A company that equips rehabilitation clinics fits out one gait room at a time. It needs a gait rehabilitation treadmill trainer for adults who cannot yet stand or step alone after a stroke or spinal injury. Today two therapists kneel beside the patient and move the feet by hand, and they tire before the patient does.

The trainer must lift the patient from a wheelchair, carry part of the body weight, and lead both feet through stance and swing. Later the foot guidance comes off, without tools, and the patient walks freely. Patient and therapist each need an emergency stop in reach.

Rooms differ, so nothing may be anchored to floor, wall or ceiling. The trainer arrives in sections and runs from one socket. Surfaces are wiped with disinfectant.

| Need | Target or limit |
|---|---|
| Volume, build cost | 40 a year, €30,000 |
| Patient | 140 kg |
| Lifting travel | 650 mm |
| Weight relief | to 300 N a side, set separately, over ±40 mm of body movement |
| Walking surface | at least 480 × 1,200 mm, at most 370 mm high |
| Speed | 8 km/h free, 2 km/h guided |
| Guided step | 350 mm long, 50 mm foot clearance |
| Passive leg | 130 N along the step, 220 N lifting |
| Handrails | 520 to 580 mm clear, 760 to 880 mm over the surface, 1,400 N on both |
| Wheelchair access | 600 mm wide, 170 kg with patient |
| Room | 4.0 × 1.5 m floor, 3.0 m high, door 1.0 × 2.0 m |
| Mass | 550 kg |
| Supply | 230 V, 1,900 W |
| Duty | 4 hours a day |
| Standard | IEC 60601-1 |

---

## What the patient's weight does

The 140 kg patient weighs 1,373 N. That load hangs from the support, stands on one foot on the belt, or leans on the rails. The wheelchair must reach the belt from behind, and nothing may be anchored. These two needs fix the layout.

| Choice | Kept | Rejected |
|---|---|---|
| Support | One column beside the belt's rear end, with a diagonal boom | A portal over the ramp: a second mast and foot to make, against the €30,000 |
| Walking surface | Slats carried on rollers | Cloth belt on a deck: at friction 0.2 it drags 275 N, over half the motor's steady pull |
| Foot drive | Cams turned by the belt | A servo for each foot's stride and lift: four more drives against the €30,000 |
| Relief | Springs | Weight stacks: 60 kg more, with inertia that the patient feels |

## A column that stands free

The ropes hang 1.24 m from the mast's axis, so the patient puts 1,373 × 1.24 = 1,700 N m into the mast. It is a 100 mm square tube with 5 mm walls and a second moment of area of 2,710,000 mm⁴. Bent 30° off its faces, with 65 mm to its rounded corner, its foot sees 1,700,000 × 65 / 2,710,000 = 41 MPa. Above the cabinet, where the ropes also pull it down, the stress is about half as high again.

The patient hangs over the treadmill, inside the base's feet, so the load does not tip the machine. The 60 mm base beam takes the moment partly in torsion. The mast's shoe is welded to that beam and two outriggers.

## A low belt with its motor inside

Sixty slats at 56 mm pitch are screwed to two toothed side belts. The upper and lower ribs leave 164 mm between them. A servo motor with a 130 mm flange fits there, which keeps the surface at 330 mm.

One foot on one slat, across 559 mm between rollers, gives 192 N m. The I-section's modulus is about 2,520 mm³, so the stress is 76 MPa in 6063-T6 and the sag is 1.8 mm. Steel slats of this section would add 77 kg and break the mass limit at the upper estimate.

The ramp climbs to the belt over three tread plates, each screwed to two bars. Beyond these a plate would overhang by 220 mm at its lower end, and sag there under a wheel, so a third bar carries each of the upper two, 20 mm from that end. The lowest soon rests on the floor, 330 − 1,560 × sin 12° − 5 × cos 12° = 0.8 mm below it.

## Feet that keep belt speed

A crank with a 200 mm throw would move the foot at anything from zero to 1.57 times belt speed during stance, and the sole would scrub. A groove cam instead holds belt speed over 200° of the cycle and brings the foot forward in the other 160°, at up to 2.4 times belt speed.

Two tyred wheels of 85 mm run on the slats and turn the camshaft through a 15:45 chain. One turn is 800 mm of belt, or two 400 mm steps. The cam rocks a toothed sector; a pinion and a belt loop enlarge its swing to 472 mm of carriage travel. A second cam raises each side lever by 6.5°, which lifts the ball of the foot by up to 63 mm. If a leg jams, the tyres slip.

| Drive | Needs | Has |
|---|---|---|
| Treadmill | About 340 N braking at heel strike (a quarter of body weight) + 400 N for the feet, briefly | 51 N m / 0.098 m = 520 N steady, 1,530 N peak |
| Tyres | Stride and lift together: 130 × 1.9 + 191 N m × 0.10 / 0.127 m = 400 N, besides friction and the weight of lever and boot | About 900 N pressing × 0.6 = 540 N |
| Stride roller | 130 × 57.3 × 14.2 / 92 = 1,150 N | M8 stud roller |
| Lift roller | (220 × 746 + 165 × 186) / 118 = 1,650 N, besides the weight of lever and boot | M8 stud roller |
| Winch | 1,373 N × 28.5 mm = 39 N m, plus sheave friction | 60 N m, limited at 67 |

## Lifting first, floating after

Each rope passes round a block on a sliding carriage, then up to its drum. A self-locking worm gear motor turns both drums. During lifting the carriage rests on its stop. During walking it floats ±25 mm on a spring, which gives the rope ±50 mm.

The spring's rate is 81,500 × 5.5⁴ / (8 × 42.5³ × 48) = 2.53 N/mm. A handwheel and screw jack stretch it by 36 to 286 mm, so each rope carries 45 to 360 N at mid-float. The end of the float changes this by 32 N. A pointer on the cabinet shows whether the carriage floats.

## Rails that part and rise

Four 170 mm arms swing from 12° to 52° and make each rail a parallelogram. Toothed rings lock them in 5° steps. Slides would need four more guides. The posts telescope on gas springs, and a knob clamps each one. Clamp friction alone would let the rail drop once a knob works slack, so each knob's tip enters one of twelve holes in the inner tube, 25 mm apart. The tip is 4 mm long, and takes more than three turns of the M8 thread to draw out. A knob tightened between two holes stands 4 mm further out and holds by friction alone, so the therapist must see that every tip is in. A missed hole can still drop the rail, so the tip must be sprung to enter a hole by itself.

## Forty a year

| Pieces | Material | Process, and what it asks |
|---|---|---|
| Slats | 6063-T6 | Extruded: 2,400 a year carry a die; ribs cut back at the ends |
| Treads | Rubber | Vulcanised on the slats |
| Base; mast and boom | S355; S235 | Sawn box section, welded |
| Side frames | S235 | Laser-cut and folded |
| Cams; sectors | C45 | Milled, edges induction-hardened; hobbed and hardened |
| Side covers | ABS | Thermoformed, 1.5° draft |
| Foot unit's housing | HDPE | Rotationally moulded, 0.6° taper |
| Boots, console shells | PA12 | Powder-printed, no tools |

The cost aim settles the side covers: 80 a year cannot carry an injection tool 1.6 m long. Motors, bearings, ball rails, belts, chain, jacks, rope blocks, gas springs, harness and safety relay are bought.

## Wiring, building, reaching it again

Drive, power supply and control board stand on a tray inside the slat loop, under a drip shield. Cables enter through grommets in the side frames. The palm button, the therapist's mushroom and the lanyard switch act on both channels of one safety relay, which stops belt and winch.

The base is welded first. The treadmill, built around its cross beams, is set on levelling studs; then come posts, covers, foot unit, rails, column and ramp. The side covers are slotted at the posts and come off sideways, which opens the bearings and tension screws. The tray is reached only by unscrewing slats, at the belt's front end with both covers off.

## Against the brief

| Target | Verdict |
|---|---|
| 40 a year | Met: no process in the table needs more |
| €30,000 | Not costed; the shared belt drive, thermoformed covers and printed boots serve it |
| Patient 140 kg | Harness rated 160 kg; whole support to be load-tested |
| Lifting 650 mm | Met: 750 mm |
| Relief 300 N over ±40 mm | To be tested: 330 N at the weak end of ±50 mm, before friction in up to five sheaves |
| Surface | Met: 550 × 1,345 mm flat in front of the ramp's guard, 330 mm high |
| 8 km/h free | Met: 27.9 rad/s × 0.098 m = 2.73 m/s, or 9.8 km/h |
| 2 km/h guided | To be tested; camshaft at 42 rpm |
| Step, clearance | Step met: 400 mm. Clearance missed late in the swing: 63 mm at its peak, but 40 mm and less as the foot comes forward. There the lift cam must raise the lever further, under a taller cover; roller load, tyre grip and room for the lever are to be worked out anew |
| Passive leg | To be tested, for tyre grip and lift rollers |
| Rail settings | Met: 429 to 626 mm clear between the rails' bolts, 699 to 973 mm high in steps of 25 mm |
| Rails 1,400 N | To be tested, with the knobs' tips in their holes |
| Wheelchair | Width met: 626 mm between the rails' bolts at their widest. Safe climb with 170 kg missed: helpers can lose their hold on the ramp, which needs a strap winch. To be tested: the load on the ramp, and the approach with the foot unit on the belt |
| Room | Met: 3.55 × 1.31 m, 2.73 m high. Through the door, the treadmill is 880 mm wide; the base, 1.14 m wide, goes on edge |
| 550 kg | To be weighed; estimates run from 472 to 532 kg, without the ramp's strap winch |
| 230 V, 1,900 W | 230 V met; power to be measured |
| 4 hours a day | To be tested |
| Guidance off without tools | Met: hand spindle and plug; it takes two people to lift |
| Emergency stops | Provided at post and panel for the therapist, and by lanyard for the patient; to be tested |
| Disinfectant | To be tested on rubber, foam and paint |
| IEC 60601-1 | To be tested |

Four weak spots remain. The ramp rises at 12°, so 170 kg needs 347 N of push and two helpers. If they lose their hold the patient rolls back, so a braked strap winch must draw the chair up and let it down; the straps' way past the foot unit is to be worked out. The model that follows has neither this winch, nor sprung tips on the rails' knobs, nor the higher foot lift asked for in the table, and all three hold up its release. Step length is fixed. The boots come in one size, for a 275 mm foot. The lift cam sees at least 890 MPa under its roller. Soft C45 would pit under that stress, so the cams' edges are hardened to 55 HRC; the lift cam and its roller's stud still go to endurance testing first.

design.py (build123d, millimetres) builds the pieces and their assembly, and ends with product, the parts list, where each made piece names the folder of its shop programs. Its other words: bodies: what moves as one, the first standing still; joins: how the copies of a body hold; joints: a tree, each at 0 in the pose drawn; stops: copies that meet at the end of a range; loops: pins that close a linkage; couples: gears, screws, belts and cables; followers: pushed along until they touch; springs: their two ends; cables: drawn only; order: each copy with the way it comes from, and how far; show: about six seconds of the product at work; beside: lies by the product; slings: cloth or cord fast to two bodies; carries: the load of its use; yearly: how many are made in a year; spec: the ratings, loads, sizes and flows of such a product; drives: what moves each axis; tools: tool points with their payload. Part 1 of 6:

FILE: design.py
"""Gait trainer: a slat treadmill with a stepping unit, parallel rails and a rope weight support.

X runs across the belt (the patient's left is +X), Y to the rear, Z up.
"""
from contextlib import contextmanager
from functools import cache
from math import acos, atan2, cos, degrees, pi, radians, sin, sqrt, tan

from build123d import *


X, Y, Z = Vector(1, 0, 0), Vector(0, 1, 0), Vector(0, 0, 1)
LEFT, RIGHT = 1, -1
SIDES = {LEFT: "left", RIGHT: "right"}
ENDS = {-1: "front", 1: "rear"}
PITCH = {3: 0.5, 4: 0.7, 5: 0.8, 6: 1, 8: 1.25, 10: 1.5, 12: 1.75, 16: 2}
CLEAR = {3: 3.4, 4: 4.5, 5: 5.5, 6: 6.6, 8: 9, 10: 11, 12: 13.5, 16: 17.5}
DOWEL_HOLE, DOWEL_SLIP = {4: 3.98, 6: 5.98}, {4: 4.02}  # reamed tight, and to slip, for m6 pins
RIVET_HOLE, CLINCH_HOLE = {5: 7, 6: 9, 8: 11}, 5.4  # for blind rivet nuts and M4 clinch nuts in thin walls
LEAD_IN, FORK_PLAY, CLEVIS_PLAY = 0.5, 0.5, 0.25  # a bore's chamfer; room on each side in a coated fork, and in one that its bolt draws shut

# Base frame, tread plates and ramp
PAD, BASE_TUBE, BASE_WALL = 4, 60, 4
BASE_Z = PAD + BASE_TUBE / 2
BEAM_X, BEAM_FRONT, BEAM_REAR = 495, -700, 1140
CROSS_YS, CROSS_END = (-670, 700), -400
OUTRIGGER_YS, OUTRIGGER_END = (940, 1110), 730  # they carry the mast's shoe
STUD_X, STUD_LENGTH = 370, 135  # levelling studs
TREAD_W, TREAD_L, TREAD_T, TREAD_CELL = 800, 520, 5, 48
TOE_XS, TREAD_HOLE_YS = (STUD_X, 0, -STUD_X), (-248, 12)
TREAD_HOLES = [(x, y) for x in TOE_XS for y in TREAD_HOLE_YS]
TOE_W, TOE_T = 50, 12
RAMP_Y, RAMP_SLOPE, RAMP_TUBE, CHEEK_T, KERB = 800, 12, 40, 4, 50
RAMP_BOLT_X = 250
GUARD_Y, GUARD_T, GUARD_GAP = 645, 6, 5  # the nip guard between belt and ramp

# Treadmill
DECK, AXLE_Z, FRONT_AXLE = 330, 212, -700
SLATS, SLAT_PITCH, SLAT_W, SLAT_L, SLAT_T = 60, 56, 54, 644, 4
RIB_W, RIB_H, RIB_L, RIB_FOOT, RIB_ROOT = 4, 22, 544, 24, 2
WALK_W, RUBBER_T = 550, 10
WHEEL_TEETH, TOOTH_PITCH, WHEEL_R, WHEEL_W, WHEEL_HUB = 44, 14, 96.7, 40, 54
TOOTH_H, TOOTH_GAP_R, TOOTH_GAP_DEPTH, TOOTH_TIP_R = 6, 4.75, 6.2, 1.65  # HTD 14M, ISO 13050
SIDE_BELT_X, SIDE_BELT_T, SLAT_SCREW = 294, 7.3, 13
BAND_X, BAND_W = SIDE_BELT_X - WHEEL_W / 2, 12  # the side belt's smooth band, which runs on the rollers
PITCH_R = WHEEL_TEETH * TOOTH_PITCH / 2 / pi
AXLE_SPAN = (SLATS * SLAT_PITCH - WHEEL_TEETH * TOOTH_PITCH) // 2
REAR_AXLE = FRONT_AXLE + AXLE_SPAN
FRAME_X, FRAME_T, FRAME_FLANGE, FRAME_LOW = 330, 5, 110, 110
FRAME_FRONT, FRAME_REAR, FRAME_NOSE, TONGUE_H = -695, 760, -752, 180
FOOT_RAIL_XS, FOOT_RAIL_YS, FOOT_RAIL_T = (280, 420), (-660, 755), 5  # bears the side step over the slats' ends
FOOT_RAIL_SCREWS = [(405, y) for y in (-640, -400, -140, 140, 420, 735)]
FRAME_TOP = DECK - FOOT_RAIL_T
BEAM_YS, BEAM_TUBE, END_T = (-450, -150, 150, 370), 50, 8
END_HOLES = [(y, z) for y in (-42, 42) for z in (-20, 20)]
BEARING_BOLTS, BEARING_H, BEARING_FLANGE = 99, 36, 13  # UCFL205
TAKE_UP, NUT_PLATE_T, TENSION_T = 8, 15, 10
ROLLER_D, ROLLER_W, ROLLER_PITCH, ROLLERS, ROLLER_FIRST = 19, 11, 20.4, 61, -626
ROLLER_Z = AXLE_Z + WHEEL_R - TOOTH_H - ROLLER_D / 2
ROLLER_RAIL_W, ROLLER_RAIL_H, ROLLER_RAIL_MITRE, TOOTH_ROOM = 45, 30, 40, 1.5
ROLLER_RAIL_Z = AXLE_Z + WHEEL_R - TOOTH_H - TOOTH_ROOM - ROLLER_RAIL_H / 2
ROLLER_RAIL_BOLTS = [(y, 291) for y in range(-554, 527, 180)]
GUIDE_ROLLER_D, GUIDE_ROLLER_H, GUIDE_ROLLER_YS = 14, 13, range(-524, 497, 204)  # they bear on the belts' outer edges
MOTOR_Y, MOTOR_X, MOTOR_PLATE_T, MOTOR_BOLTS = 483, -195, 12, 102.5  # 130 flange, four holes of 9 on 145
MOTOR_SHAFT, MOTOR_FLANGE = 22, 18
MOTOR_TEETH, SHAFT_TEETH, DRIVE_BELT_X, DRIVE_FACE = 26, 96, -231, 28  # HTD 5M, 25 wide
COVER_IN, COVER_OUT, COVER_T, COVER_LOW, COVER_REAR, COVER_EDGE = 277, 467, 3, 112, 790, 18
COVER_DRAFT = 1.5
COVER_FIELD, COVER_FIELD_DEPTH, COVER_FIELD_RUN = 32, 3, 14  # the margin, depth and slope of the sunk field in the outer wall
COVER_SLOT, INLAY_SCREW_X = 65, 318  # the cover is drawn off sideways, past the posts
COVER_SCREWS = [(390, y) for y in (-495, 0, 280, 700)]
MAT_W, MAT_FRONT, MAT_REAR = 78, -455, 500
WEB_HOLE, WEB_HOLE_YS = 26, (-40, 40)  # cable ways
TRAY_W, TRAY_L, TRAY_T = 500, 350, 2
TRAY_Z = AXLE_Z - BEAM_TUBE / 2
TRAY_SCREW_X = 200
SHIELD_W, SHIELD_L, SHIELD_T, SHIELD_RIM, SHIELD_SPACER = 524, 380, 1, 14, 50  # the drip shield over the electrics
# What stands on the tray: size and place
ELECTRICS = {"Servo drive": ((150, 170, 85), (-130, 25)), "Mains filter": ((90, 45, 40), (-170, -95)),
             "Power supply": ((100, 150, 45), (150, -35)), "Brake resistor": ((110, 30, 20), (25, 106)),
             "Safety relay": ((100, 44, 70), (150, 97)), "Winch controller": ((40, 100, 35), (224, 20))}
CONTROL_BOARD, CONTROL_AT, CONTROL_HOLES = (110, 150), (25, 0), (100, 140)
CONTROL_PLUGS = {"supply": (28, -62), "winch": (28, 62), "console": (-47, 20), "palm button": (-47, 52), "panel": (47, -20), "safety relay": (47, 25), "drive": (-47, -20)}
EARTH_AT, TRAY_BONDS, FRAME_BOND = (-60, -100), {LEFT: (225, -75), RIGHT: (-228, 5)}, (0, 170)
INLET_AT, INLET_BOX, INLET_T, INLET_EARS = (-395, -120), (78, 90, 53), 3, 60
INLET_GLAND, INLET_EARTH = (16, -22), (22, 24)

# Posts and rails
POST_X, POST_Y, POST_D, POST_WALL, POST_TOP = 380, 585, 63.5, 8, 908
POST_FOOT = FRAME_LOW + FRAME_T
PLUG_BOLTS, PLUG_T, GAS_CASE, GAS_ROD = 30, 12, 335, 341
COLLAR_D, COLLAR_H, COLLAR_SCREWS, LOCK_Z = 68, 108, ((215, 850), (305, 885), (35, 820)), 880
BUSH_H, BUSH_HEAD = 100, 10
SLIDER_D, SLIDER_LOW, ARM_Z, TICK = 40, 758, 1207, 25
PISTON_H, SLIDER_WALL, HEAD_H = 30, 6, 12
GROOVE_W, GROOVE_DEPTH, GROOVE_L, GROOVE_AT = 8.5, 2, 330, 256  # the lock's tip runs in it
ARM_L, ARM_W, ARM_T, ARM_ANGLE, ARM_SWING = 170, 44, 15, 30, (12, 52)
STOP_PIN_R, ARM_SPIGOT = 11.5, 16
TOOTHED_RING, RING_STUDS = (SLIDER_D, 28, 3), [polar(17, a) for a in (60, 180, 300)]  # a pair locks each arm in steps of 5 degrees
HEAD_Z = ARM_Z - 2 * TOOTHED_RING[2]
POST_KNOB = (40, 720)
RAIL_D, RAIL_Z, RAIL_FRONT, RAIL_REAR = 35, 1286, -830, 570
RAIL_X = POST_X - ARM_L * sin(radians(ARM_ANGLE))
ARM_REACH = ARM_L * cos(radians(ARM_ANGLE))
PIVOT_BLOCK, PIVOT_H, PIVOT_BOLT = 30, 36, 24
BAR_D, BAR_Y, BAR_RISE, BAR_END = 32, -590, 49, -430
STUB_FRONT, STUB_L, CLAMP_YS, CLAMP_T = -655, 230, (-632, -520), 32
CONSOLE_X, CONSOLE_AT, CONSOLE_TILT = -250, (-1038, 1390), 24
CONSOLE_W, CONSOLE_H, CONSOLE_R, CONSOLE_BACK, CONSOLE_FRONT = 300, 225, 32, 38, 18
CONSOLE_BOSSES = [(x, y) for x in (-110, 110) for y in (-80, 80)]
CONSOLE_BOARD, CONSOLE_HOLES = (160, 100), (140, 80)
DISPLAY_Y, CONSOLE_CABLE_Y, LANYARD_AT = 45, -30, (-68, 7.5)
BRACKET_W, BRACKET_CHEEK_T, BRACKET_HOLES = 90, 5, [(x, y) for x in (-57, 57) for y in (-74, -12)]
MOUNT_Y, MOUNT_FROM, MOUNT_TO, MOUNT_T, MOUNT_LEVER = -1085, -320, -120, 6, (145, 55)
STOP_Z, STOP_BOX, STOP_BRACKET = 595, 85, 22

# Brackets and crossbar that hold the stepping unit
CHEEK_Z, CHEEK_H, CHEEK_FRONT, CHEEK_REAR, LUG_T = 470, 90, -700, -515, 5
SADDLE_DEPTH, LOCK_HOLES = 62, ((-670, 494), (-686, 446))
CROSSBAR, CROSSBAR_Y, CROSSBAR_Z, CROSSBAR_L = 40, -735, 477, 880
HOOK_Z, HOOK_T, HOOK_BOLT_X, SPINDLE_ARMS = 522, 8, 45, (0, 115)
SADDLE_NUT_T, CONE_D, CONE_H, SPINDLE_HOLE, COUPLING_HOLE = 12, 30, 4, 23, 72
COUPLING_KEY, COUPLING_KEY_OUT, COUPLING_KEY_RUN = 42, 5, 7  # a dowel in an upright slot keeps the unit from rolling
CHEEK_SLOT_YS, CHEEK_NOTCH_YS = (LUG_T / 2 - SADDLE_DEPTH, -40, SADDLE_DEPTH - LUG_T / 2), (-40, 40)
LUG_HOLE, BAR_STRAP_X, BAR_STRAP_W, BAR_STRAP_SCREWS = (-762, 500), 372, 56, (-21, 21)

# Stepping unit
HOUSING_W, HOUSING_FRONT, HOUSING_REAR, HOUSING_LOW, HOUSING_TOP, HOUSING_R = 224, -674, -430, 338, 665, 25
NECK_W, NECK_TOP, NECK_LOW, NECK_END, TAIL_END = 110, 532, 338, -200, 420
NECK_R, HOUSING_TAPER = 16, 0.6  # the taper lets the housing slip over the side plates
HOUSING_PAD, HOUSING_PAD_ZS, HOUSING_PAD_SCREWS = (112, 2), (448, 596), [(-47, 564), (47, 564)]
COVER_STRAP_YS, COVER_STRAP_SCREWS = (-188, -86), (-30, -12, 12, 30)
PLUG_Z, EYE_Y = 610, -280
OVAL = ((-200, 424), 50, (225, 439), 65)  # the window that each carrier runs in
OVAL_RIM, OVAL_T = 16, 6
STEP, FOOT_LIFT = 400, 6.5  # mm of belt a step; degrees of the side lever
STANCE_FROM, STANCE_TO = -10, 190  # degrees of the cycle in which the foot goes with the belt
LIFT_FROM, LIFT_TO, LIFT_RISE, LIFT_FALL = 182, 358, 85, 55  # it leaves the belt and lands within these
PHASE = {LEFT: 54, RIGHT: 234}
TRACTION_D, TRACTION_W, TYRE_T, TYRE_SQUEEZE = 85, 24, 5, 3  # the squeeze bends rubber and slats with about 900 N
TRACTION = (-623, DECK + TRACTION_D / 2 - TYRE_SQUEEZE)
CAMSHAFT, LEVER_PIVOT, SECTOR_PIVOT, TIE = (-550, 560), (-598, 442), (-450, 508), (-447, 458)
HEX, JOURNAL, SEAT_D = 17, 15, 31.98  # k6 and N7 for 6002
MODULE, PINION_TEETH, SECTOR_TEETH, SECTOR_CUT = 1.25, 17, 242, 29
SECTOR_ARM, SECTOR_ARM_ANGLE, SECTOR_T = 92, 182.8, 12
CAM_RING_D, CAM_T, WEB_T, CAM_PLAY = 196, 10, 4, 0.2
LIFT_ARM, RETURN_ARM, RETURN_X, RETURN_PIN = 118, 186, 28, (-460, 628)
RETURN_D, RETURN_WIRE, RETURN_COILS, RETURN_FREE = 22, 3, 22, 101  # 165 to 280 N keep each lever on its cam
LEVER_EAR, LEVER_GUIDE, LEVER_PADS, LEVER_PLAY = 79, (88, 116), [(47, 358), (330, 358)], 0.2  # acetal bears the lever's roll
STACK_ROOM, COLLAR_T = 1.5, 2.5  # a wave washer and a stepped collar close the stack on each hexagon shaft
STRIDE_TEETH, STRIDE_BELT_W, BELT_BACK = 72, 15, 1.7  # HTD 5M
WHEEL_SPROCKET_TEETH, CAM_SPROCKET_TEETH, CHAIN_PITCH, SPROCKET_L = 15, 45, 9.525, 20  # ISO 06B-1
SPINE_T, LEVER_X, LEVER_T, HUB_W, KEEPER_T = 10, 6, 10, 32, 18
LIFT_CAM_X, BELT_X, SECTOR_X, STRIDE_CAM_X, PLATE_X, PLATE_T = 17, 23, 44, 58, 76, 10
GUIDE_Z, GUIDE_FRONT, GUIDE_L, LEVER_END, RAIL_STOP = 360, -308, 550, 350, (16, 18)
GUIDE, GUIDE_H, BLOCK_L, BLOCK_W, BLOCK_HOLES, GUIDE_PITCH = 15, 28, 61, 34, 26, 60  # ball rail, size 15
IDLER_Y, IDLER_D, TAIL_WHEEL_Y, TAIL_WHEEL_D = 315, 32, 388, 40
STUB_Y, STUB_Z, STUB_D, BLOCK_Y, DOG_Y = 12, 396, 22, -45, -40
DOG_L, DOG_H, DOG_PLATE_T, DOG_GROOVE = 40, 15, 4, (3.3, 2.2)  # HTD 5M
CARRIER_X = LEVER_X + LEVER_T + GUIDE_H
CARRIER_T, FOOT_LEVER_X, FOOT_LEVER_T, FOOT_LEVER_L, BOOT_STOP_R = 6, 79, 8, 100, 30
BOOT_BOSS_D, BOOT_BUSH_D, BOOT_BUSH_L, BOOT_BUSH_FLANGE, BOOT_PLATE_T = 28, 20, 20, 2, 6
FRONT_PLATE_LOW, FRONT_PLATE_TOP = 468, 635
SPINE_SCREW_ZS, PLATE_SCREW_ZS, HOUSING_SCREW_ZS, CAP_SCREW_ZS = (477, 572), (500, 615), (400, 560), (400, 500)
SPINE_DOWEL_ZS, PLATE_DOWEL_ZS = (497, 552), (482, 595)
COVER_SCREW_YS = (-380, -225, -150, 100, 350)
COUPLING_BOLTS = [(24 * cos(radians(a)), 24 * sin(radians(a))) for a in (45, 135, 225, 315)]
SENSOR_AT = (-550, 472)
BOOT_X, BOOT_MOUTH, SOLE_T, SHANK_TOP, BOOT_STRAP_ZS = 155, 104, 4, 285, (135, 230)
BOOT_PIN, BOOT_SWING, BOOT_PITCH = 16, 45, {LEFT: 0, RIGHT: 32}
BOOT_WALL, BOOT_SEAM, BOOT_INSTEP = 3.5, 3, (0, 0.3, 0, 0.2, 1.2, 1.2, 0.3, 0)
BOOT_SCREWS = [(y, z) for y in (18, 62) for z in (-24, 24)]
# The foot of the boot in level sections: height, toe, heel, width; for a foot of 275 and a calf of 380 round
BOOT_ROWS = [(-61, -14, 215, 102), (-42, -46, 220, 108), (-20, -63, 222, 110), (2, -64, 222, 110),
             (24, -30, 221, 110), (48, 36, 220, 112), (78, 70, 222, 124), (110, 84, 226, 138)]

# Weight support
COLUMN_X, MAST_Y, MAST, MAST_WALL, MAST_TOP = 620, 1060, 100, 5, 2105
SHOE_T, FLANGE_T, FLANGE_BOLTS = 20, 15, [(x, y) for x in (-68, 68) for y in (-58, 58)]
MAST_FOOT = PAD + BASE_TUBE + SHOE_T + FLANGE_T
CABINET_W, CABINET_FRONT, CABINET_LOW, CABINET_SEAM, CABINET_TOP, PANEL_T = 256, 868, 10, 1126, 1492, 1.5
LID_T, GUSSET_H, GUSSET_W, GUSSET_Y = 8, 198, 58, -35
RELIEF_T, RELIEF_LOW, BACK_SEAM = 10, 230, 0
RELIEF_Y = MAST_Y - MAST / 2 - RELIEF_T
RELIEF_BOLT_ZS, BACK_SCREW_ZS = (400, 860, 1000, 1460), (150, 750, 1350)
CABINET_SCREW_ZS, CLEAT_ZS, CORNER_Z = (280, 650, 1080, 1170, 1400), (371, 771), 1470
HANDWHEEL_ZS, HANDWHEEL_D, DIAL_PLATE = {LEFT: 300, RIGHT: 708}, 150, (86, 265)
SCALE_Z, SCALE_SLOT, SCALE_TICKS, STRIP_SCREWS = 125, (7, 58), 5, [(-61, 232), (61, 232)]  # over each handwheel
POINTER_D, POINTER_Y, POINTER_BEND, POINTER_SEAT = 5, 890, 10, 15
SPRING_X, SPRING_Y, JACK_X, JACK_LEAD = 85, 942, 25, 4
NUT_Z, NUT_TRAVEL, RELIEF_Z, RELIEF_TRAVEL = 629, 250, 1090, 25
RELIEF_RAIL_LOW, RELIEF_RAIL_L, SLIDE_H = 335, 830, 40
SPRING_D, SPRING_WIRE, SPRING_COILS, SPRING_FREE = 48, 5.5, 48, 330  # 45 to 360 N on each rope
EYE_H, EYE_HOOK = 18, 27.5  # the middle of an eye bolt's ring, and where the spring's hook bears
SPRING_L = RELIEF_Z - NUT_Z - SLIDE_H - 2 * EYE_HOOK
BUFFER_AT, BUFFER_D, BUFFER_H, STOP_BLOCK_H, STOP_BLOCK_BOLTS = (46, 950), 25, 15, 40, (9, 31)
WINCH_AT, DRUM_D, DRUM_X, DRUM_L = (960, 1380), 52, 68, 56
KNOT_POCKET = (40, 18)
LIFT_UP, LIFT_DOWN = 150, 600
BOOM_SWING, BOOM_RISE, BOOM_WALL, KNEE_H = 33, 21, 4, 40
HEAD_T, HEAD_LOW, HEAD_TOP, STAY_X, STAY_Z = 15, 2580, 2732, 80, 2695
LEAD_BLOCK_AT, LEAD_BLOCK_OUT, LEAD_EYE_TURN = 1060, 95, 108
SHELF_T, SHELF_FRONT, HEAD_EYES = 10, -70, {LEFT: ((185, -38), 118), RIGHT: ((-183, -27), 52)}  # under the head: each eye's place and heading
EYE_SCREWS, EYE_T, EYE_RING, SHACKLE = [(-19, 0), (19, 0)], 4, (12, 10, 3.5), (11, 3, 16)  # the ring's height, radius and wire; the shackle's radius, wire and swivel
SPREADER = 145
ROPE_D, SHEAVE_R, BLOCK_DROP, MAST_EYES, LID_EYES = 5, 22, 45, (26, -102), (45, -160)
TACKLE_L, FLOAT_SWIVEL, BLOCK_HEAD, SWIVEL_PIN = 150, -15, 13, 6
ROPE_X, RING_Z, STRAP_LEAN, STRAP_W, STRAP_L = 175, 2075, 7.4, 38, 600
HARNESS_Y = -17
VEST_W, VEST_D, VEST_H, VEST_Z = 340, 250, 90, 1390
PELVIS_Z, PELVIS_H, GROIN_X, GROIN_Z = 1215, 120, 50, 1085  # the patient sits in the groin straps
CORD_Z, SLING_YS = 850, {LEFT: 275, RIGHT: -265}
HIP_STRAP_YS, HIP_TILT, STRAP_RING_AT, STRAP_PAD_AT = (-150, 155), 10, 170, 450
PENDANT_AT, HOOK_ROD_AT, HOOK_ROD_ZS = (592, 1410), (512, 1035), (310, 1127)

# Therapist panel
DESK_AT, DESK_W, DESK_L, DESK_H, DESK_T = (683, -763, 550), 230, 380, 120, 2
SCREEN_AT, SCREEN, DESK_STOP_AT, KEY_AT = (29, 82), (102, 165), (9, -69), (-47, -62)
DESK_SCREWS, HANDLE_SPAN = (150, -100), 300
STAND_TUBE, STAND_FOOT = 50, (260, 340, 8)


# Features that many pieces share

def at(point, up=Z, along=None):
    """The place whose Z points along up, and whose X along along."""
    return Location(Plane(tuple(point), x_dir=along, z_dir=up))


def where(place, *point):
    return (place * Pos(*point)).position


def block(x0, x1, y0, y1, z0, z1, mode=Mode.ADD):
    with Locations(((x0 + x1) / 2, (y0 + y1) / 2, (z0 + z1) / 2)):
        Box(abs(x1 - x0), abs(y1 - y0), abs(z1 - z0), mode=mode)


def boss(d, length, points=((0, 0, 0),), way=Z, mode=Mode.ADD):
    with Locations(*[at(Vector(p), way) for p in points]):
        Cylinder(d / 2, length, align=(Align.CENTER, Align.CENTER, Align.MIN), mode=mode)


def drill(d, depth, points=((0, 0, 0),), way=Z):
    boss(d, depth, points, way, Mode.SUBTRACT)


def tap(d, depth, points=((0, 0, 0),), way=Z):
    """Blind threads, with the core hole three pitches deeper."""
    drill(d, depth, points, way)
    drill(round(d - PITCH[d], 1), depth + 3 * PITCH[d], points, way)


def countersink(d, depth, points, way):
    """Seats for ISO 10642 heads."""
    drill(CLEAR[d], depth, points, way)
    with Locations(*[at(Vector(p), way) for p in points]):
        Cone(1.125 * d, d / 2, 0.625 * d, align=(Align.CENTER, Align.CENTER, Align.MIN), mode=Mode.SUBTRACT)


def lead_in(d, points, way=Z):
    """Chamfers the mouths of bores."""
    with Locations(*[at(Vector(p), way) for p in points]):
        Cone(d / 2 + LEAD_IN, d / 2 - LEAD_IN, 2 * LEAD_IN, align=(Align.CENTER, Align.CENTER, Align.MIN), mode=Mode.SUBTRACT)


def corners(w, h):
    return [(x * w / 2, y * h / 2) for x in (-1, 1) for y in (-1, 1)]


def polar(r, angle, centre=(0, 0)):
    return (centre[0] + r * cos(radians(angle)), centre[1] + r * sin(radians(angle)))


def less(point, origin):
    return tuple(a - b for a, b in zip(point, origin))


def outline(points, plane=Plane.XY):
    """A closed sketch through corners (x, y) or (x, y, radius)."""
    arcs = []
    for before, corner, after in zip(points[-1:] + points[:-1], points, points[1:] + points[:1]):
        p, r = Vector(corner[:2]), corner[2] if len(corner) > 2 else 0
        a, b = (Vector(before[:2]) - p).normalized(), (Vector(after[:2]) - p).normalized()
        half = radians(a.get_angle(b)) / 2
        arcs.append((p + a * (r / tan(half)), p + (a + b).normalized() * (r / sin(half) - r), p + b * (r / tan(half))) if r else (p,))
    with BuildSketch(plane) as sketch:
        with BuildLine():
            for arc, following in zip(arcs, arcs[1:] + arcs[:1]):
                if len(arc) == 3:
                    ThreePointArc(*arc)
                if (following[0] - arc[-1]).length > 1e-4:
                    Line(arc[-1], following[0])
        make_face()
    return sketch.sketch


def folded(points, t, r, plane=Plane.XY):
    """The section of a bent sheet: points lie on one face, the thickness to their left, r is the inside radius."""
    ways = [(Vector(b[:2]) - Vector(a[:2])).normalized() for a, b in zip(points, points[1:])]
    near, far = [], []
    for k, point in enumerate(points):
        a, b = ways[max(k - 1, 0)], ways[min(k, len(ways) - 1)]
        mitre = Z.cross(a + b).normalized()
        other = Vector(point[:2]) + mitre * (t / mitre.dot(Z.cross(a)))
        inside, turn = point[2] if len(point) > 2 else r, a.cross(b).Z
        radii = (0, 0) if abs(turn) < 1e-6 else (inside + t, inside) if turn > 0 else (inside, inside + t)
        near.append((*point[:2], radii[0]))
        far.append((other.X, other.Y, radii[1]))
    return outline(near + far[::-1], plane)


def wrap(a, ra, b, rb, plane=Plane.XY):
    """The outline round two circles."""
    a, b = Vector(a), Vector(b)
    way = (b - a).normalized()
    lean = degrees(acos((ra - rb) / (b - a).length))
    up, down = way.rotate(Axis.Z, lean), way.rotate(Axis.Z, -lean)
    with BuildSketch(plane) as sketch:
        with BuildLine():
            Line(a + down * ra, b + down * rb)
            ThreePointArc(b + down * rb, b + way * rb, b + up * rb)
            Line(b + up * rb, a + up * ra)
            ThreePointArc(a + up * ra, a - way * ra, a + down * ra)
        make_face()
    return sketch.sketch


def rounded(w, h, r, plane=Plane.XY):
    return outline([(x * w / 2, y * h / 2, r) for x, y in ((-1, -1), (1, -1), (1, 1), (-1, 1))], plane)


def hexagon(across, plane=Plane.XY):
    return outline([polar(across / sqrt(3), 60 * k) for k in range(6)], plane)


def box_section(size, wall):
    with BuildSketch() as sketch:
        RectangleRounded(size, size, 2 * wall)
        RectangleRounded(size - 2 * wall, size - 2 * wall, wall, mode=Mode.SUBTRACT)
    return sketch.sketch


def ring_section(d, bore):
    with BuildSketch() as sketch:
        Circle(d / 2)
        Circle(bore / 2, mode=Mode.SUBTRACT)
    return sketch.sketch


def stepped(*steps, start=0, edge=0.5):
    """The half section of a turned piece: (diameter, length) along Z, with a lead-in at both ends; a third size chamfers a step's edges."""
    z, points = start, []
    for k, (d, length, *lead) in enumerate(steps):
        first, last = (lead[0] * (0 <= n < len(steps) and steps[n][0] < d) if lead else 0 for n in (k - 1, k + 1))
        points += [(d / 2 - first, z)] * bool(first) + [(d / 2, z + first), (d / 2, z + length - last)] + [(d / 2 - last, z + length)] * bool(last)
        z += length
    (r0, z0), (r1, z1) = points[0], points[-1]
    if edge:
        points = [(r0 - edge, z0), (r0, z0 + edge), *points[1:-1], (r1, z1 - edge), (r1 - edge, z1)]
    return outline([(0, z0), *dict.fromkeys((round(r, 6), z) for r, z in points), (0, z1)], Plane.XZ)


def involute_teeth(teeth, turns, hub=(), plane=Plane.XY):
    """Involute teeth of 20 degrees at these angles; hub closes a sector."""
    pitch_r = MODULE * teeth / 2
    base, root, tip = pitch_r * cos(radians(20)), pitch_r - 1.25 * MODULE, pitch_r + MODULE

    def half(r):
        roll = acos(min(base / r, 1))
        return degrees((pi * MODULE / 2 - 0.05) / 2 / pitch_r + tan(radians(20)) - radians(20) - tan(roll) + roll)

    radii = [root, *(max(base, root) + (tip - max(base, root)) * k / 4 for k in range(root >= base, 5))]
    flanks = [polar(r, turn + s * half(r)) for turn in turns for s, rs in ((-1, radii), (1, radii[::-1])) for r in rs]
    return outline([*hub, *flanks], plane)


def keyway(bore, w, depth, length, start=0):
    """A DIN 6885 keyway along Z, on the +X side of a bore."""
    block(0, bore / 2 + depth, -w / 2, w / 2, start, start + length, Mode.SUBTRACT)


def keyseat(d, w, depth, length, middle):
    """A DIN 6885 seat on the +X side of a shaft along Z."""
    with BuildSketch(Plane.YZ.offset(d / 2 - depth)) as seat:
        with Locations((0, middle)):
            SlotOverall(length, w, rotation=90)
    extrude(seat.sketch, depth + 1, mode=Mode.SUBTRACT)


def side_plane(x=0):
    return Plane.YZ.offset(x)


def belt_r(teeth):
    """The radius over the teeth of an HTD 5M pulley."""
    return teeth * 5 / 2 / pi - 0.57


def chain_r(teeth):
    """The pitch radius of a sprocket."""
    return CHAIN_PITCH / 2 / sin(pi / teeth)


# The gait, which the cams are worked out from

STRIDE_R = STRIDE_TEETH * 5 / 2 / pi
GEAR_RATIO = SECTOR_TEETH / PINION_TEETH
MESH_ANGLE = degrees(atan2(LEVER_PIVOT[1] - SECTOR_PIVOT[1], LEVER_PIVOT[0] - SECTOR_PIVOT[0])) % 360
TRACTION_RATIO = PITCH_R / (TRACTION_D / 2)
CYCLE = 360 * CAM_SPROCKET_TEETH / WHEEL_SPROCKET_TEETH / TRACTION_RATIO  # degrees of the drive shaft for two steps


def stride(phase):
    """How far the foot is behind its middle: at belt speed in stance, then smoothly forward."""
    stance, run = STANCE_TO - STANCE_FROM, (phase - STANCE_FROM) % 360
    t = max(run - stance, 0) / (360 - stance)
    return STEP * ((run - stance / 2) / 180 - 2 * (3 * t ** 2 - 2 * t ** 3))


def lift(phase):
    """The angle of the side lever."""
    t = max(min((phase % 360 - LIFT_FROM) / LIFT_RISE, (LIFT_TO - phase % 360) / LIFT_FALL, 1), 0)
    return FOOT_LIFT * sin(t * pi / 2) ** 2


def pinion_angle(phase):
    return degrees(stride(phase) / STRIDE_R)


def stride_roller(phase):
    return polar(SECTOR_ARM, SECTOR_ARM_ANGLE - pinion_angle(phase) / GEAR_RATIO, SECTOR_PIVOT)


def lift_roller(phase):
    return polar(LIFT_ARM, 90 + lift(phase), LEVER_PIVOT)


def cam_point(roller, phase, offset):
    """A point on the cam, offset outward from the path of the roller's centre."""
    before, here, after = (Vector(less(roller(p), CAMSHAFT)).rotate(Axis.Z, -p) for p in (phase - 0.1, phase, phase + 0.1))
    return here + Z.cross(after - before).normalized() * offset


def cam_outline(roller, offset, arcs=72):
    points = [cam_point(roller, 180 * k / arcs, offset) for k in range(2 * arcs + 1)]
    with BuildSketch() as sketch:
        with BuildLine():
            for k in range(0, 2 * arcs, 2):
                ThreePointArc(*points[k:k + 3])
        make_face()
    return sketch.sketch


CAM_SCREWS = [tuple(round(v) for v in tuple(cam_point(stride_roller, p, -20))[:2]) for p in (100, 165, 245)]
RING_SCREWS = [polar(91, a) for a in (-22, 30, 80, 135, 190, 235)]
LIFT_CAM_HOLES = [(-24, 0), (24, 0)]  # the cam is screwed down by these for milling


# Standard parts

@cache
def make_screw(kind, d, length):
    """ISO 4762 cap, ISO 7380 button, ISO 4017 hexagon or ISO 10642 countersunk screws, and tapping screws."""
    with BuildPart() as screw:
        boss(d, length, way=-Z)
        if kind == "Cap":
            top = d
            boss({3: 5.5, 4: 7, 5: 8.5, 6: 10, 8: 13, 10: 16}[d], top)
        elif kind == "Hex":
            extrude(hexagon({8: 13, 10: 16, 12: 18}[d]), {8: 5.3, 10: 6.4, 12: 7.5}[d])
        elif kind == "Sunk":
            top = 0
            revolve(outline([(0, 0), (1.12 * d, 0), (d / 2, -0.62 * d), (0, -0.62 * d)], Plane.XZ), Axis.Z)
        else:
            r, top = {2.9: (2.75, 2.4), 3: (2.85, 1.65), 3.5: (3.3, 2.9), 4: (3.8, 2.2), 5: (4.75, 2.75), 6: (5.25, 3.3), 8: (7, 4.4)}[d]
            revolve(outline([(0, 0), (r, 0), (r * 0.92, top * 0.4), (r * 0.45, top), (0, top)], Plane.XZ), Axis.Z)
        if kind != "Hex" and d >= 5:
            extrude(hexagon(0.62 * d, Plane.XY.offset(top)), -0.4 * d, mode=Mode.SUBTRACT)
    return screw.part


@cache
def make_nut(d):
    across, height = {5: (8, 4.7), 6: (10, 5.2), 8: (13, 6.8), 10: (16, 8.4), 16: (24, 14.8)}[d]
    with BuildPart() as nut:
        extrude(hexagon(across), height)
        drill(d, height)
    return nut.part


@cache
def make_lock_nut(d):
    """ISO 7040."""
    collar, height = {6: (9.4, 7), 8: (12.2, 9.2)}[d]
    with BuildPart() as nut:
        add(make_nut(d))
        extrude(ring_section(collar, d), height)
    return nut.part


@cache
def make_rivet_nut(d):
    """Flush with the wall; the bulge that it is set to behind the wall is not drawn"""
    with BuildPart() as nut:
        extrude(ring_section(RIVET_HOLE[d], d), -2 * d)
    return nut.part


@cache
def make_panel_nut(d, across, height):
    with BuildPart() as nut:
        extrude(hexagon(across), height)
        drill(d, height)
    return nut.part


@cache
def make_sleeve(d, bore, length):
    """Washers, inserts, bushes, spacers and bearing rings."""
    with BuildPart() as sleeve:
        extrude(ring_section(d, bore), length)
    return sleeve.part


@cache
def make_insert(d, length):
    with BuildPart() as insert:
        extrude(ring_section(d + 1, d), -length)
    return insert.part


@cache
def make_pin(d, length, way=1):
    with BuildPart() as pin:
        revolve(stepped((d, length), start=min(way, 0) * length, edge=0.4), Axis.Z)
    return pin.part


@cache
def make_key(w, h, length):
    with BuildPart() as key:
        with BuildSketch(Plane.YZ):
            SlotOverall(length, w, rotation=90)
        extrude(amount=h)
    return key.part


def make_e_clip():
    with BuildPart() as clip:
        extrude(ring_section(23, 12), 1.3)
        block(0, 12, -5.2, 5.2, 0, 1.3, Mode.SUBTRACT)
    return clip.part


def make_boot_clip():
    """Pulled off by its tab."""
    with BuildPart() as clip:
        add(make_e_clip())
        extrude(Pos(-20, 0) * rounded(22, 14, 4), 1.3)
    return clip.part


def make_cable_clamp():
    """Its adhesive base lies on Z = 0, and the cables run along Y."""
    with BuildPart() as clamp:
        extrude(outline([(-18, 0), (18, 0), (18, 17, 5), (-18, 17, 5)], Plane.XZ), 10, both=True)
        extrude(outline([(-16, 2), (16, 2), (16, 15, 3), (-16, 15, 3)], Plane.XZ), 10, both=True, mode=Mode.SUBTRACT)
    return clamp.part


def make_rubber_foot():
    with BuildPart() as foot:
        revolve(outline([(0, 0), (20, 0), (16.8, -PAD), (0, -PAD)], Plane.XZ), Axis.Z)
    return foot.part


@cache
def make_square_plug(size, wall):
    """Drawn at the tube's bore, without the ribs that grip it"""
    with BuildPart() as plug:
        extrude(rounded(size, size, 2 * wall), 4)
        extrude(rounded(size - 2 * wall, size - 2 * wall, wall), -12)
    return plug.part


@cache
def make_round_plug(d, bore):
    """Drawn at the tube's bore, without the ribs that grip it"""
    with BuildPart() as plug:
        revolve(stepped((bore, 14), (d, 5), start=-14, edge=1.5), Axis.Z)
    return plug.part


@cache
def make_grommet(hole, wall, bore):
    with BuildPart() as grommet:
        revolve(stepped((hole + 2, 2), (hole, wall), (hole + 6, 2), start=-wall - 2), Axis.Z)
        drill(bore, wall + 4, [(0, 0, -wall - 2)])
    return grommet.part


@cache
def make_stud_roller(d=ROLLER_D, width=ROLLER_W, stud=12, thread=8):
    """A sealed roller on a threaded stud."""
    with BuildPart() as roller:
        revolve(stepped((thread, stud), (1.5 * thread, 0.5), (d, width - 0.5), start=-stud, edge=0), Axis.Z)
    return roller.part


def make_pulley(name):
    """An HTD 5M pulley with a finished bore; its toothed face is centred on Z = 0."""
    teeth, width, bore, key, hub, flange, _ = PULLEYS[name]
    start, length = -width / 2 - flange - hub, width + 2 * flange + hub
    with BuildPart() as pulley:
        with BuildSketch():
            Circle(belt_r(teeth))
            with PolarLocations(belt_r(teeth) - 0.6, teeth):
                Circle(1.6, mode=Mode.SUBTRACT)
        extrude(amount=width / 2, both=True)
        if flange:
            boss(2 * belt_r(teeth) + 7, flange, [(0, 0, -width / 2 - flange), (0, 0, width / 2)])
        if hub:
            boss(bore + 13, hub, [(0, 0, start)])
        if teeth >= 60:
            drill(belt_r(teeth) * 0.38, length, [(*polar(belt_r(teeth) * 0.62, 30 + 60 * k), start) for k in range(6)])
        drill(bore, length, [(0, 0, start)])
        keyway(bore, key, {5: 2.3, 6: 2.8, 10: 3.3}[key], length, start)
        drill(4, belt_r(teeth), way=X)
    return pulley.part


@cache
def make_belt(a, ra, b, rb, width):
    """The back of an HTD 5M belt; its teeth, which lie in the grooves of pulleys and dog, are not drawn"""
    with BuildPart() as belt:
        extrude(wrap(a, ra + 0.05 + BELT_BACK, b, rb + 0.05 + BELT_BACK, Plane.YZ), width / 2, both=True)
        extrude(wrap(a, ra + 0.05, b, rb + 0.05, Plane.YZ), width / 2, both=True, mode=Mode.SUBTRACT)
    return belt.part


@cache
def make_sprocket(teeth):
    """For 06B-1 chain, with a finished bore and its hub cut short."""
    with BuildPart() as sprocket:
        with BuildSketch(Plane.XY.offset(CHAIN_Z)) as rim:
            Circle(chain_r(teeth) + 1.8)
            for r, gap in ((0, 3.2), (2, 3.9)):
                with PolarLocations(chain_r(teeth) + r, teeth):
                    Circle(gap, mode=Mode.SUBTRACT)
        extrude(rim.sketch, 2.65, both=True)
        boss(32, SPROCKET_L)
        drill(JOURNAL, SPROCKET_L)
        keyway(JOURNAL, 5, 2.3, SPROCKET_L)
        drill(4, 16, [(0, 0, SPROCKET_L - 4)], X)
    return sprocket.part


CHAIN_Z = 7.5


def make_cam_chain():
    path = lambda grow: wrap(TRACTION, chain_r(WHEEL_SPROCKET_TEETH) + grow, CAMSHAFT, chain_r(CAM_SPROCKET_TEETH) + grow, Plane.YZ)
    with BuildPart() as chain:
        extrude(path(4.1), 5.5, both=True)
        extrude(path(-4.1), 5.5, both=True, mode=Mode.SUBTRACT)
        extrude(path(1.85), 2.86, both=True, mode=Mode.SUBTRACT)
    return chain.part


def guide_holes(length):
    return [25 + GUIDE_PITCH * k for k in range(int((length - 50) / GUIDE_PITCH) + 1)]


@cache
def make_ball_rail(length):
    """A size 15 profile rail along X, standing on Z = 0."""
    with BuildPart() as rail:
        block(0, length, -GUIDE / 2, GUIDE / 2, 0, GUIDE)
        for s in SIDES:
            block(0, length, s * 6, s * GUIDE / 2, 6, 10, Mode.SUBTRACT)
        drill(CLEAR[4], GUIDE, [(x, 0, 0) for x in guide_holes(length)])
        drill(7.5, 5, [(x, 0, GUIDE) for x in guide_holes(length)], -Z)
    return rail.part


def make_ball_block():
    with BuildPart() as runner:
        block(-BLOCK_L / 2, BLOCK_L / 2, -BLOCK_W / 2, BLOCK_W / 2, 4.3, GUIDE_H)
        extrude(outline([(s * y, z) for s, way in ((1, 1), (-1, -1)) for y, z in
                         [(7.55, 0), (7.55, 6.05), (6.05, 6.05), (6.05, 9.95), (7.55, 9.95), (7.55, 15.05)][::way]], Plane.YZ),
                BLOCK_L, both=True, mode=Mode.SUBTRACT)
        drill(4, 7, [(x, y, GUIDE_H) for x, y in corners(BLOCK_HOLES, BLOCK_HOLES)], -Z)
    return runner.part


def make_wing_knob():
    with BuildPart() as knob:
        revolve(stepped((8, 20), (16, 10), (26, 18), start=-20), Axis.Z)
        for angle in (0, 120, 240):
            extrude(wrap((0, 0), 11, polar(34, angle), 6, Plane.XY.offset(16)), 12)
    return knob.part


def make_lock_knob():
    """A wing knob with a dog point, which lies in a hole of the inner tube; the point is not drawn"""
    return make_wing_knob()


@cache
def make_knob(d, length):
    with BuildPart() as knob:
        revolve(stepped((d, length), (14, 4), (20, 14), start=-length, edge=1), Axis.Z)
        drill(3, 14, [(*polar(10.7, 30 * k), 4) for k in range(12)])
    return knob.part


@cache
def make_clamp_lever(d, length):
    """Its handle points along X, and can be lifted and set to any angle."""
    with BuildPart() as lever:
        revolve(stepped((d, length), (13, 8), (17, 16), start=-length, edge=1), Axis.Z)
        extrude(wrap((0, 18), 6, (58, 30), 4.5, Plane.XZ), 5, both=True)
    return lever.part


def make_wave_washer():
    """Drawn 0.2 into what it presses on at each side; free, it is 3 high."""
    top = STACK_ROOM - 0.1
    with BuildPart() as washer:
        extrude(folded([(-14, -0.2), (-10, -0.2), (-2, top), (2, top), (10, -0.2), (14, -0.2)], 0.3, 4, Plane.XZ), 14, both=True)
        extrude(ring_section(26, 20), 2 * STACK_ROOM, both=True, mode=Mode.INTERSECT)
    return washer.part


@cache
def make_spring_pin(d, length, necks):
    """DIN 1469, with a neck for each spring's hook; it is drawn over the ridges that its grooves raise"""
    with BuildPart() as pin:
        revolve(stepped((d + 0.02, length)), Axis.Z)
        for z in necks:
            with Locations((0, 0, z)):
                Torus(d / 2 + 0.8, 1.6, mode=Mode.SUBTRACT)
    return pin.part


def make_shoulder_screw():
    """ISO 7379, 10 x 15 with M8."""
    with BuildPart() as screw:
        revolve(stepped((8, 11), (9.97, ARM_T + 0.2), (16, 7), start=-ARM_T - 11.2), Axis.Z)
        extrude(hexagon(5, Plane.XY.offset(7)), -4, mode=Mode.SUBTRACT)
    return screw.part


def make_eye_bolt():
    """DIN 580, M8."""
    with BuildPart() as eye:
        revolve(stepped((8, 12), (19, 5), start=-12, edge=0), Axis.Z)
        with Locations(at((0, 0, EYE_H), Y)):
            Torus(13.5, 4)
    return eye.part


def make_earth_lug():
    with BuildPart() as lug:
        extrude(wrap((0, 0), 5, (-12, 0), 2.5), 1)
        boss(5, 9, [(-9, 0, 2.5)], -X)
        drill(5.3, 1)
    return lug.part


def make_clinch_nut():
    with BuildPart() as nut:
        revolve(stepped((CLINCH_HOLE, 0.9), (7.9, 2), start=-0.9, edge=0), Axis.Z)
        drill(4, 3, [(0, 0, -0.9)])
    return nut.part


def make_board_spacer():
    with BuildPart() as spacer:
        extrude(hexagon(5.5), 12)
        drill(3, 12)
    return spacer.part


def make_shield_spacer():
    with BuildPart() as spacer:
        extrude(hexagon(8), SHIELD_SPACER)
        boss(5, 8, way=-Z)
        drill(5, 10, [(0, 0, SHIELD_SPACER)], -Z)
    return spacer.part


def bare_board(size, holes):
    with BuildPart() as board:
        extrude(rounded(*size, 3), 1.6)
        drill(3.2, 1.6, corners(*holes))
    return board.part


def make_control_board():
    return bare_board(CONTROL_BOARD, CONTROL_HOLES)


def make_console_board():
    return bare_board(CONSOLE_BOARD, CONSOLE_HOLES)


# Base frame and ramp

def make_base_beam():
    with BuildPart() as beam:
        extrude(box_section(BASE_TUBE, BASE_WALL), BEAM_REAR - BEAM_FRONT)
    return beam.part


def make_cross_member():
    with BuildPart() as member:
        extrude(box_section(BASE_TUBE, BASE_WALL), BEAM_X - BASE_TUBE / 2 - CROSS_END)
        drill(16.2, BASE_TUBE, [(0, BASE_TUBE / 2, s * STUD_X - CROSS_END) for s in SIDES], -Y)
        drill(RIVET_HOLE[8], BASE_WALL, [(BASE_TUBE / 2, 0, s * RAMP_BOLT_X - CROSS_END) for s in SIDES], -X)
    return member.part


def make_toe():
    """Reaches forward under the tread plate."""
    with BuildPart() as toe:
        extrude(outline([(-TOE_W / 2, -TREAD_L / 2, 10), (TOE_W / 2, -TREAD_L / 2, 10), (TOE_W / 2, TREAD_L / 2), (-TOE_W / 2, TREAD_L / 2)]), TOE_T)
        drill(6, TOE_T, [(0, y) for y in TREAD_HOLE_YS])
    return toe.part


def make_outrigger():
    """Its walls carry on from those of the beam, which takes the mast's moment in torsion."""
    with BuildPart() as tube:
        extrude(box_section(BASE_TUBE, BASE_WALL), OUTRIGGER_END - BEAM_X - BASE_TUBE / 2)
    return tube.part


def make_mast_shoe():
    """Lies on top of the beam and both outriggers, and is welded to all three."""
    inner, outer = BEAM_X - BASE_TUBE / 2 + 2 * BASE_WALL - COLUMN_X, OUTRIGGER_END - COLUMN_X - 8
    front, rear = (y + s * (BASE_TUBE / 2 - 2) - MAST_Y for y, s in zip(OUTRIGGER_YS, (-1, 1)))
    with BuildPart() as shoe:
        extrude(outline([(inner, front, 10), (outer, front, 10), (outer, rear, 10), (inner, rear, 10)]), SHOE_T)
        drill(12, SHOE_T, FLANGE_BOLTS)
    return shoe.part


def make_tread_plate():
    """Five-bar aluminium tread plate, bought cut to size and pierced."""
    columns, rows = TREAD_W // TREAD_CELL, TREAD_L // TREAD_CELL
    cells = [(TREAD_CELL * (i - (columns - 1) / 2), TREAD_CELL * (j - (rows - 1) / 2), 90 * ((i + j) % 2)) for i in range(columns) for j in range(rows)]
    with BuildPart() as plate:
        block(-TREAD_W / 2, TREAD_W / 2, -TREAD_L / 2, TREAD_L / 2, 0, TREAD_T)
        drill(CLEAR[6], TREAD_T, TREAD_HOLES)
        with Locations(*[Location((x, y, TREAD_T + 0.5), turn) * Pos(0, 8.5 * k) for x, y, turn in cells for k in range(-2, 3)
                         if min(max(abs(x - a), abs(y - b)) for a, b in TREAD_HOLES) > 28]):
            Box(38, 3, 1)
    return plate.part


def make_ramp_cheek():
    run, foot = 3 * TREAD_L * cos(radians(RAMP_SLOPE)), CROSS_YS[1] + BASE_TUBE / 2 - RAMP_Y
    with BuildPart() as cheek:
        extrude(outline([(foot, 0), (run, 0), (run, 22, 8), (run - 70, DECK + KERB - (run - 70) * tan(radians(RAMP_SLOPE)), 20),
                         (0, DECK + KERB, 15), (0, BASE_TUBE, 10), (foot, BASE_TUBE)], Plane.YZ), CHEEK_T / 2, both=True)
        extrude(outline([(70, 60, 15), (900, 60, 15), (70, 228, 15)], Plane.YZ), CHEEK_T, both=True, mode=Mode.SUBTRACT)
    return cheek.part


RAMP_BAR_HOLES = [(RAMP_TUBE / 2 - TREAD_HOLE_YS[1], RAMP_TUBE / 2, x) for x in TOE_XS]


def make_ramp_bar():
    with BuildPart() as bar:
        extrude(box_section(RAMP_TUBE, 3), TREAD_W / 2, both=True)
        drill(RIVET_HOLE[6], 3, RAMP_BAR_HOLES, -Y)
    return bar.part


def make_ramp_rest():
    """Bears the lower end of a tread plate."""
    with BuildPart() as rest:
        extrude(box_section(RAMP_TUBE, 3), TREAD_W / 2, both=True)
    return rest.part


def make_nip_guard():
    """Carries the ramp on over the slats to where they still lie closed; the origin is on the ramp's upper edge."""
    top = GUARD_GAP + GUARD_T
    path = [polar(38, -90 - RAMP_SLOPE), (0, 0), (-top / tan(radians(RAMP_SLOPE)), top), (GUARD_Y - RAMP_Y, top)]
    with BuildPart() as guard:
        extrude(folded(path, GUARD_T, 1.5 * GUARD_T, Plane.YZ), COVER_IN - 3, both=True)
    return guard.part


def make_ramp_tie():
    with BuildPart() as tie:
        extrude(box_section(RAMP_TUBE, 3), TREAD_W / 2, both=True)
        drill(CLEAR[8], RAMP_TUBE, [(RAMP_TUBE / 2, 0, s * RAMP_BOLT_X) for s in SIDES], -X)
    return tie.part


# Treadmill

@cache
def make_left_frame():
    """A channel with a tongue for the front bearing; the origin is on the web's inside, at the axles' height."""
    low, top, post_x = FRAME_LOW - AXLE_Z, FRAME_TOP - AXLE_Z, POST_X - FRAME_X
    web = lambda points: [(0, y, z) for y, z in points]
    with BuildPart() as frame:
        extrude(folded([(FRAME_FLANGE, top), (0, top), (0, low), (FRAME_FLANGE, low)], FRAME_T, FRAME_T, Plane.XZ.offset(-FRAME_REAR)), FRAME_REAR - FRAME_FRONT)
        half = TONGUE_H / 2
        extrude(outline([(FRAME_FRONT, -half), (FRAME_FRONT, half), (FRAME_NOSE, half, 45), (FRAME_NOSE, -half, 45)], Plane.YZ), FRAME_T)
        with BuildSketch(Plane.YZ):
            with Locations((FRONT_AXLE, 0)):
                SlotCenterToCenter(2 * TAKE_UP, 34)
            with Locations(*[(FRONT_AXLE, s * BEARING_BOLTS / 2) for s in SIDES]):
                SlotCenterToCenter(2 * TAKE_UP, CLEAR[12])
        extrude(amount=FRAME_T, mode=Mode.SUBTRACT)
        drill(34, FRAME_T, web([(REAR_AXLE, 0)]), X)
        drill(CLEAR[12], FRAME_T, web([(REAR_AXLE, s * BEARING_BOLTS / 2) for s in SIDES]), X)
        drill(CLEAR[8], FRAME_T, web([(y + a, b) for y in BEAM_YS for a, b in END_HOLES] + [(y, z - AXLE_Z) for y, z in ROLLER_RAIL_BOLTS]), X)
        drill(WEB_HOLE, FRAME_T, web([(y, 0) for y in WEB_HOLE_YS]), X)
        drill(POST_D + 0.5, FRAME_T, [(post_x, s * POST_Y, top) for s in SIDES], -Z)
        drill(RIVET_HOLE[8], FRAME_T, [(x - FRAME_X, y, top) for x, y in COVER_SCREWS], -Z)
        drill(CLEAR[8], FRAME_T, [(post_x, s * POST_Y + k * PLUG_BOLTS / 2, low) for s in SIDES for k in (-1, 1)])
        drill(CLEAR[6], FRAME_T, [(post_x, s * POST_Y, low) for s in SIDES])
        drill(CLEAR[16], FRAME_T, [(STUD_X - FRAME_X, y, low) for y in CROSS_YS])
        drill(6, FRAME_T, [(x - FRAME_X, y, top) for x, y in FOOT_RAIL_SCREWS], -Z)
        drill(CLEAR[5], FRAME_T, web([less(FRAME_BOND, (0, AXLE_Z))]), X)
    return frame.part


def make_right_frame():
    """The mains come in through its lower flange."""
    x, y, low = INLET_AT[0] + FRAME_X, INLET_AT[1], FRAME_LOW - AXLE_Z
    with BuildPart() as frame:
        add(make_left_frame())
        mirror(about=Plane.YZ, mode=Mode.REPLACE)
        drill(5, FRAME_T, [(x, y + s * INLET_EARS, low) for s in SIDES])
        drill(16, FRAME_T, [(x + INLET_GLAND[0], y + INLET_GLAND[1], low)])  # M16 x 1.5 for the gland
    return frame.part


@cache
def make_left_foot_rail():
    """Lies on the frame's flange, under cover and step mat; its top is on Z = 0."""
    (inner, outer), (front, rear) = FOOT_RAIL_XS, FOOT_RAIL_YS
    with BuildPart() as rail:
        extrude(outline([(inner, front, 10), (outer, front, 10), (outer, rear, 10), (inner, rear, 10)]), -FOOT_RAIL_T)
        drill(COVER_SLOT, FOOT_RAIL_T, [(POST_X, s * POST_Y) for s in SIDES], -Z)
        drill(8, FOOT_RAIL_T, [(INLAY_SCREW_X, s * POST_Y) for s in SIDES], -Z)
        drill(CLEAR[8], FOOT_RAIL_T, COVER_SCREWS, -Z)
        countersink(6, FOOT_RAIL_T, FOOT_RAIL_SCREWS, -Z)
    return rail.part


def make_right_foot_rail():
    with BuildPart() as rail:
        add(make_left_foot_rail())
        mirror(about=Plane.YZ, mode=Mode.REPLACE)
    return rail.part


def make_tension_lug():
    with BuildPart() as lug:
        extrude(outline([(0, -15), (30, -15, 8), (30, 15, 8), (0, 15)]), TENSION_T)
        drill(10, TENSION_T, [(15, 0)])
    return lug.part


def make_cross_beam():
    half = FRAME_X - END_T
    with BuildPart() as beam:
        extrude(box_section(BEAM_TUBE, 3), half, both=True)
        drill(RIVET_HOLE[5], BEAM_TUBE, [(0, -BEAM_TUBE / 2, s * TRAY_SCREW_X) for s in SIDES], Y)
    return beam.part


def make_end_plate():
    with BuildPart() as plate:
        extrude(rounded(110, 70, 8), END_T)
        drill(8, END_T, END_HOLES)
        drill(10, END_T)
    return plate.part

def make_nut_plate():
    with BuildPart() as plate:
        extrude(rounded(64, BEARING_BOLTS + 40, 20), NUT_PLATE_T)
        drill(34, NUT_PLATE_T)
        drill(12, NUT_PLATE_T, [(0, s * BEARING_BOLTS / 2) for s in SIDES])
    return plate.part


def make_flange_bearing():
    """UCFL205."""
    with BuildPart() as housing:
        for s in SIDES:
            extrude(wrap((0, 0), 34, (0, s * BEARING_BOLTS / 2), 15.5), BEARING_FLANGE)
        boss(68, 27)
        drill(34.1, 27)
        drill(40.2, 15.2, [(0, 0, 6.9)])
        drill(16, BEARING_FLANGE, [(0, s * BEARING_BOLTS / 2) for s in SIDES])
    return housing.part


def make_bearing_insert():
    with BuildPart() as ring:
        revolve(stepped((34, 7), (40, 15), (34, BEARING_H - 23), start=0, edge=0), Axis.Z)
        drill(25, BEARING_H)
    return ring.part


def make_idler_shaft():
    outer, middle = FRAME_X + FRAME_T, -DRIVE_BELT_X - DRIVE_FACE / 2
    with BuildPart() as shaft:
        steps = (25.01, BEARING_H), (30.06, outer - BAND_X, 1), (32.03, BAND_X - middle)
        revolve(stepped(*steps, (35, 2 * middle), *steps[::-1], start=-outer - BEARING_H, edge=1), Axis.Z)
        for s in SIDES:
            keyseat(30, 8, 4, 32, s * SIDE_BELT_X)
    return shaft.part


def make_drive_shaft():
    with BuildPart() as shaft:
        add(make_idler_shaft())
        keyseat(32, 10, 5, 22, DRIVE_BELT_X - 1)
    return shaft.part


WHEEL_TIP_R, WHEEL_RIM_Z = WHEEL_R - 0.05, BAND_W + 1
TOOTH_GAP_AT = WHEEL_TIP_R - TOOTH_GAP_DEPTH + TOOTH_GAP_R


def wheel_teeth():
    with BuildSketch() as rim:
        Circle(WHEEL_TIP_R)
        with PolarLocations(TOOTH_GAP_AT, WHEEL_TEETH):
            Circle(TOOTH_GAP_R, mode=Mode.SUBTRACT)
        fillet(rim.vertices(), TOOTH_TIP_R)
    return rim.sketch


def make_belt_wheel():
    """The belt's smooth band passes beside its rim, round the hub."""
    with BuildPart() as wheel:
        boss(WHEEL_HUB, WHEEL_RIM_Z)
        extrude(Pos(0, 0, WHEEL_RIM_Z) * wheel_teeth(), WHEEL_W - WHEEL_RIM_Z)
        drill(40, WHEEL_W, [polar(57, 30 + 60 * k) for k in range(6)])
        drill(30, WHEEL_W)
        lead_in(30, [(0, 0, 0)])
        keyway(30, 8, 3.3, WHEEL_W)
    return wheel.part


def slat_place(k):
    """Slat k on the back of the side belts: X along the slat, Z outward; the origin is at the axles' height."""
    run, back = (k + 0.25) * SLAT_PITCH, WHEEL_R + SIDE_BELT_T
    lower, run = divmod(run, SLATS * SLAT_PITCH / 2)
    along, turn = min(run, AXLE_SPAN), degrees(max(run - AXLE_SPAN, 0) / PITCH_R)
    return Pos(0, REAR_AXLE - along if lower else FRONT_AXLE + along, 0) * Rot(-turn - 180 * lower, 0, 0) * Pos(0, 0, back)


SLAT_HOLES = [slat_place(k) * Pos(s * SLAT_SCREW, 0, 0) for k in range(SLATS) for s in SIDES]


def make_side_belt():
    """Steel-corded 14M belt with M4 inserts and, toward -X, a smooth band as high as its teeth; these are not drawn"""
    loop = lambda r, x=-WHEEL_W / 2: wrap((FRONT_AXLE, 0), r, (REAR_AXLE, 0), r, side_plane(x))
    with BuildPart() as belt:
        extrude(loop(WHEEL_R + SIDE_BELT_T), WHEEL_W, dir=X)
        extrude(loop(WHEEL_R - TOOTH_H), BAND_W, dir=X, mode=Mode.SUBTRACT)
        extrude(loop(WHEEL_R, BAND_W - WHEEL_W / 2), WHEEL_W, dir=X, mode=Mode.SUBTRACT)
        with Locations(*SLAT_HOLES):
            Cylinder(2, 2 * SIDE_BELT_T + 1, mode=Mode.SUBTRACT)
    return belt.part


SLAT_SECTION = [(s * y, z) for s in (1, -1) for y, z in
                [(RIB_FOOT / 2, -RIB_H), (RIB_FOOT / 2, 5 - RIB_H), (RIB_W / 2, 6 - RIB_H), (RIB_W / 2, -2), (RIB_W / 2 + 2, 0), (SLAT_W / 2, 0), (SLAT_W / 2, SLAT_T)][::s]]


def make_slat():
    """Its rib runs up to the side belts' bands, and ends in a fillet."""
    end = RIB_L / 2
    with BuildPart() as slat:
        extrude(outline(SLAT_SECTION, Plane.YZ), SLAT_L / 2, both=True)
        for s in SIDES:
            extrude(outline([(s * end, -RIB_H), (s * SLAT_L, -RIB_H), (s * SLAT_L, 0), (s * end, 0, RIB_ROOT)], Plane.XZ), SLAT_W, both=True, mode=Mode.SUBTRACT)
        countersink(4, SLAT_T, [(s * SIDE_BELT_X + k * SLAT_SCREW, 0, SLAT_T) for s in SIDES for k in (-1, 1)], -Z)
    return slat.part


def make_slat_tread():
    with BuildPart() as tread:
        block(-WALK_W / 2, WALK_W / 2, -SLAT_W / 2, SLAT_W / 2, SLAT_T, SLAT_T + RUBBER_T)
        chamfer(tread.edges().group_by(Axis.Z)[-1].filter_by(Axis.X), 1.5)
    return tread.part


ROLLER_YS = [ROLLER_FIRST + ROLLER_PITCH * k for k in range(ROLLERS)]
ROLLER_RAIL_ENDS = ROLLER_YS[0] - 4, ROLLER_YS[-1] + 4
ROLLER_RAIL_X, ROLLER_RAIL_Y = FRAME_X - ROLLER_RAIL_W / 2, (FRONT_AXLE + REAR_AXLE) / 2
GUIDE_ROLLER_X = SIDE_BELT_X + WHEEL_W / 2 + GUIDE_ROLLER_D / 2 + 0.3
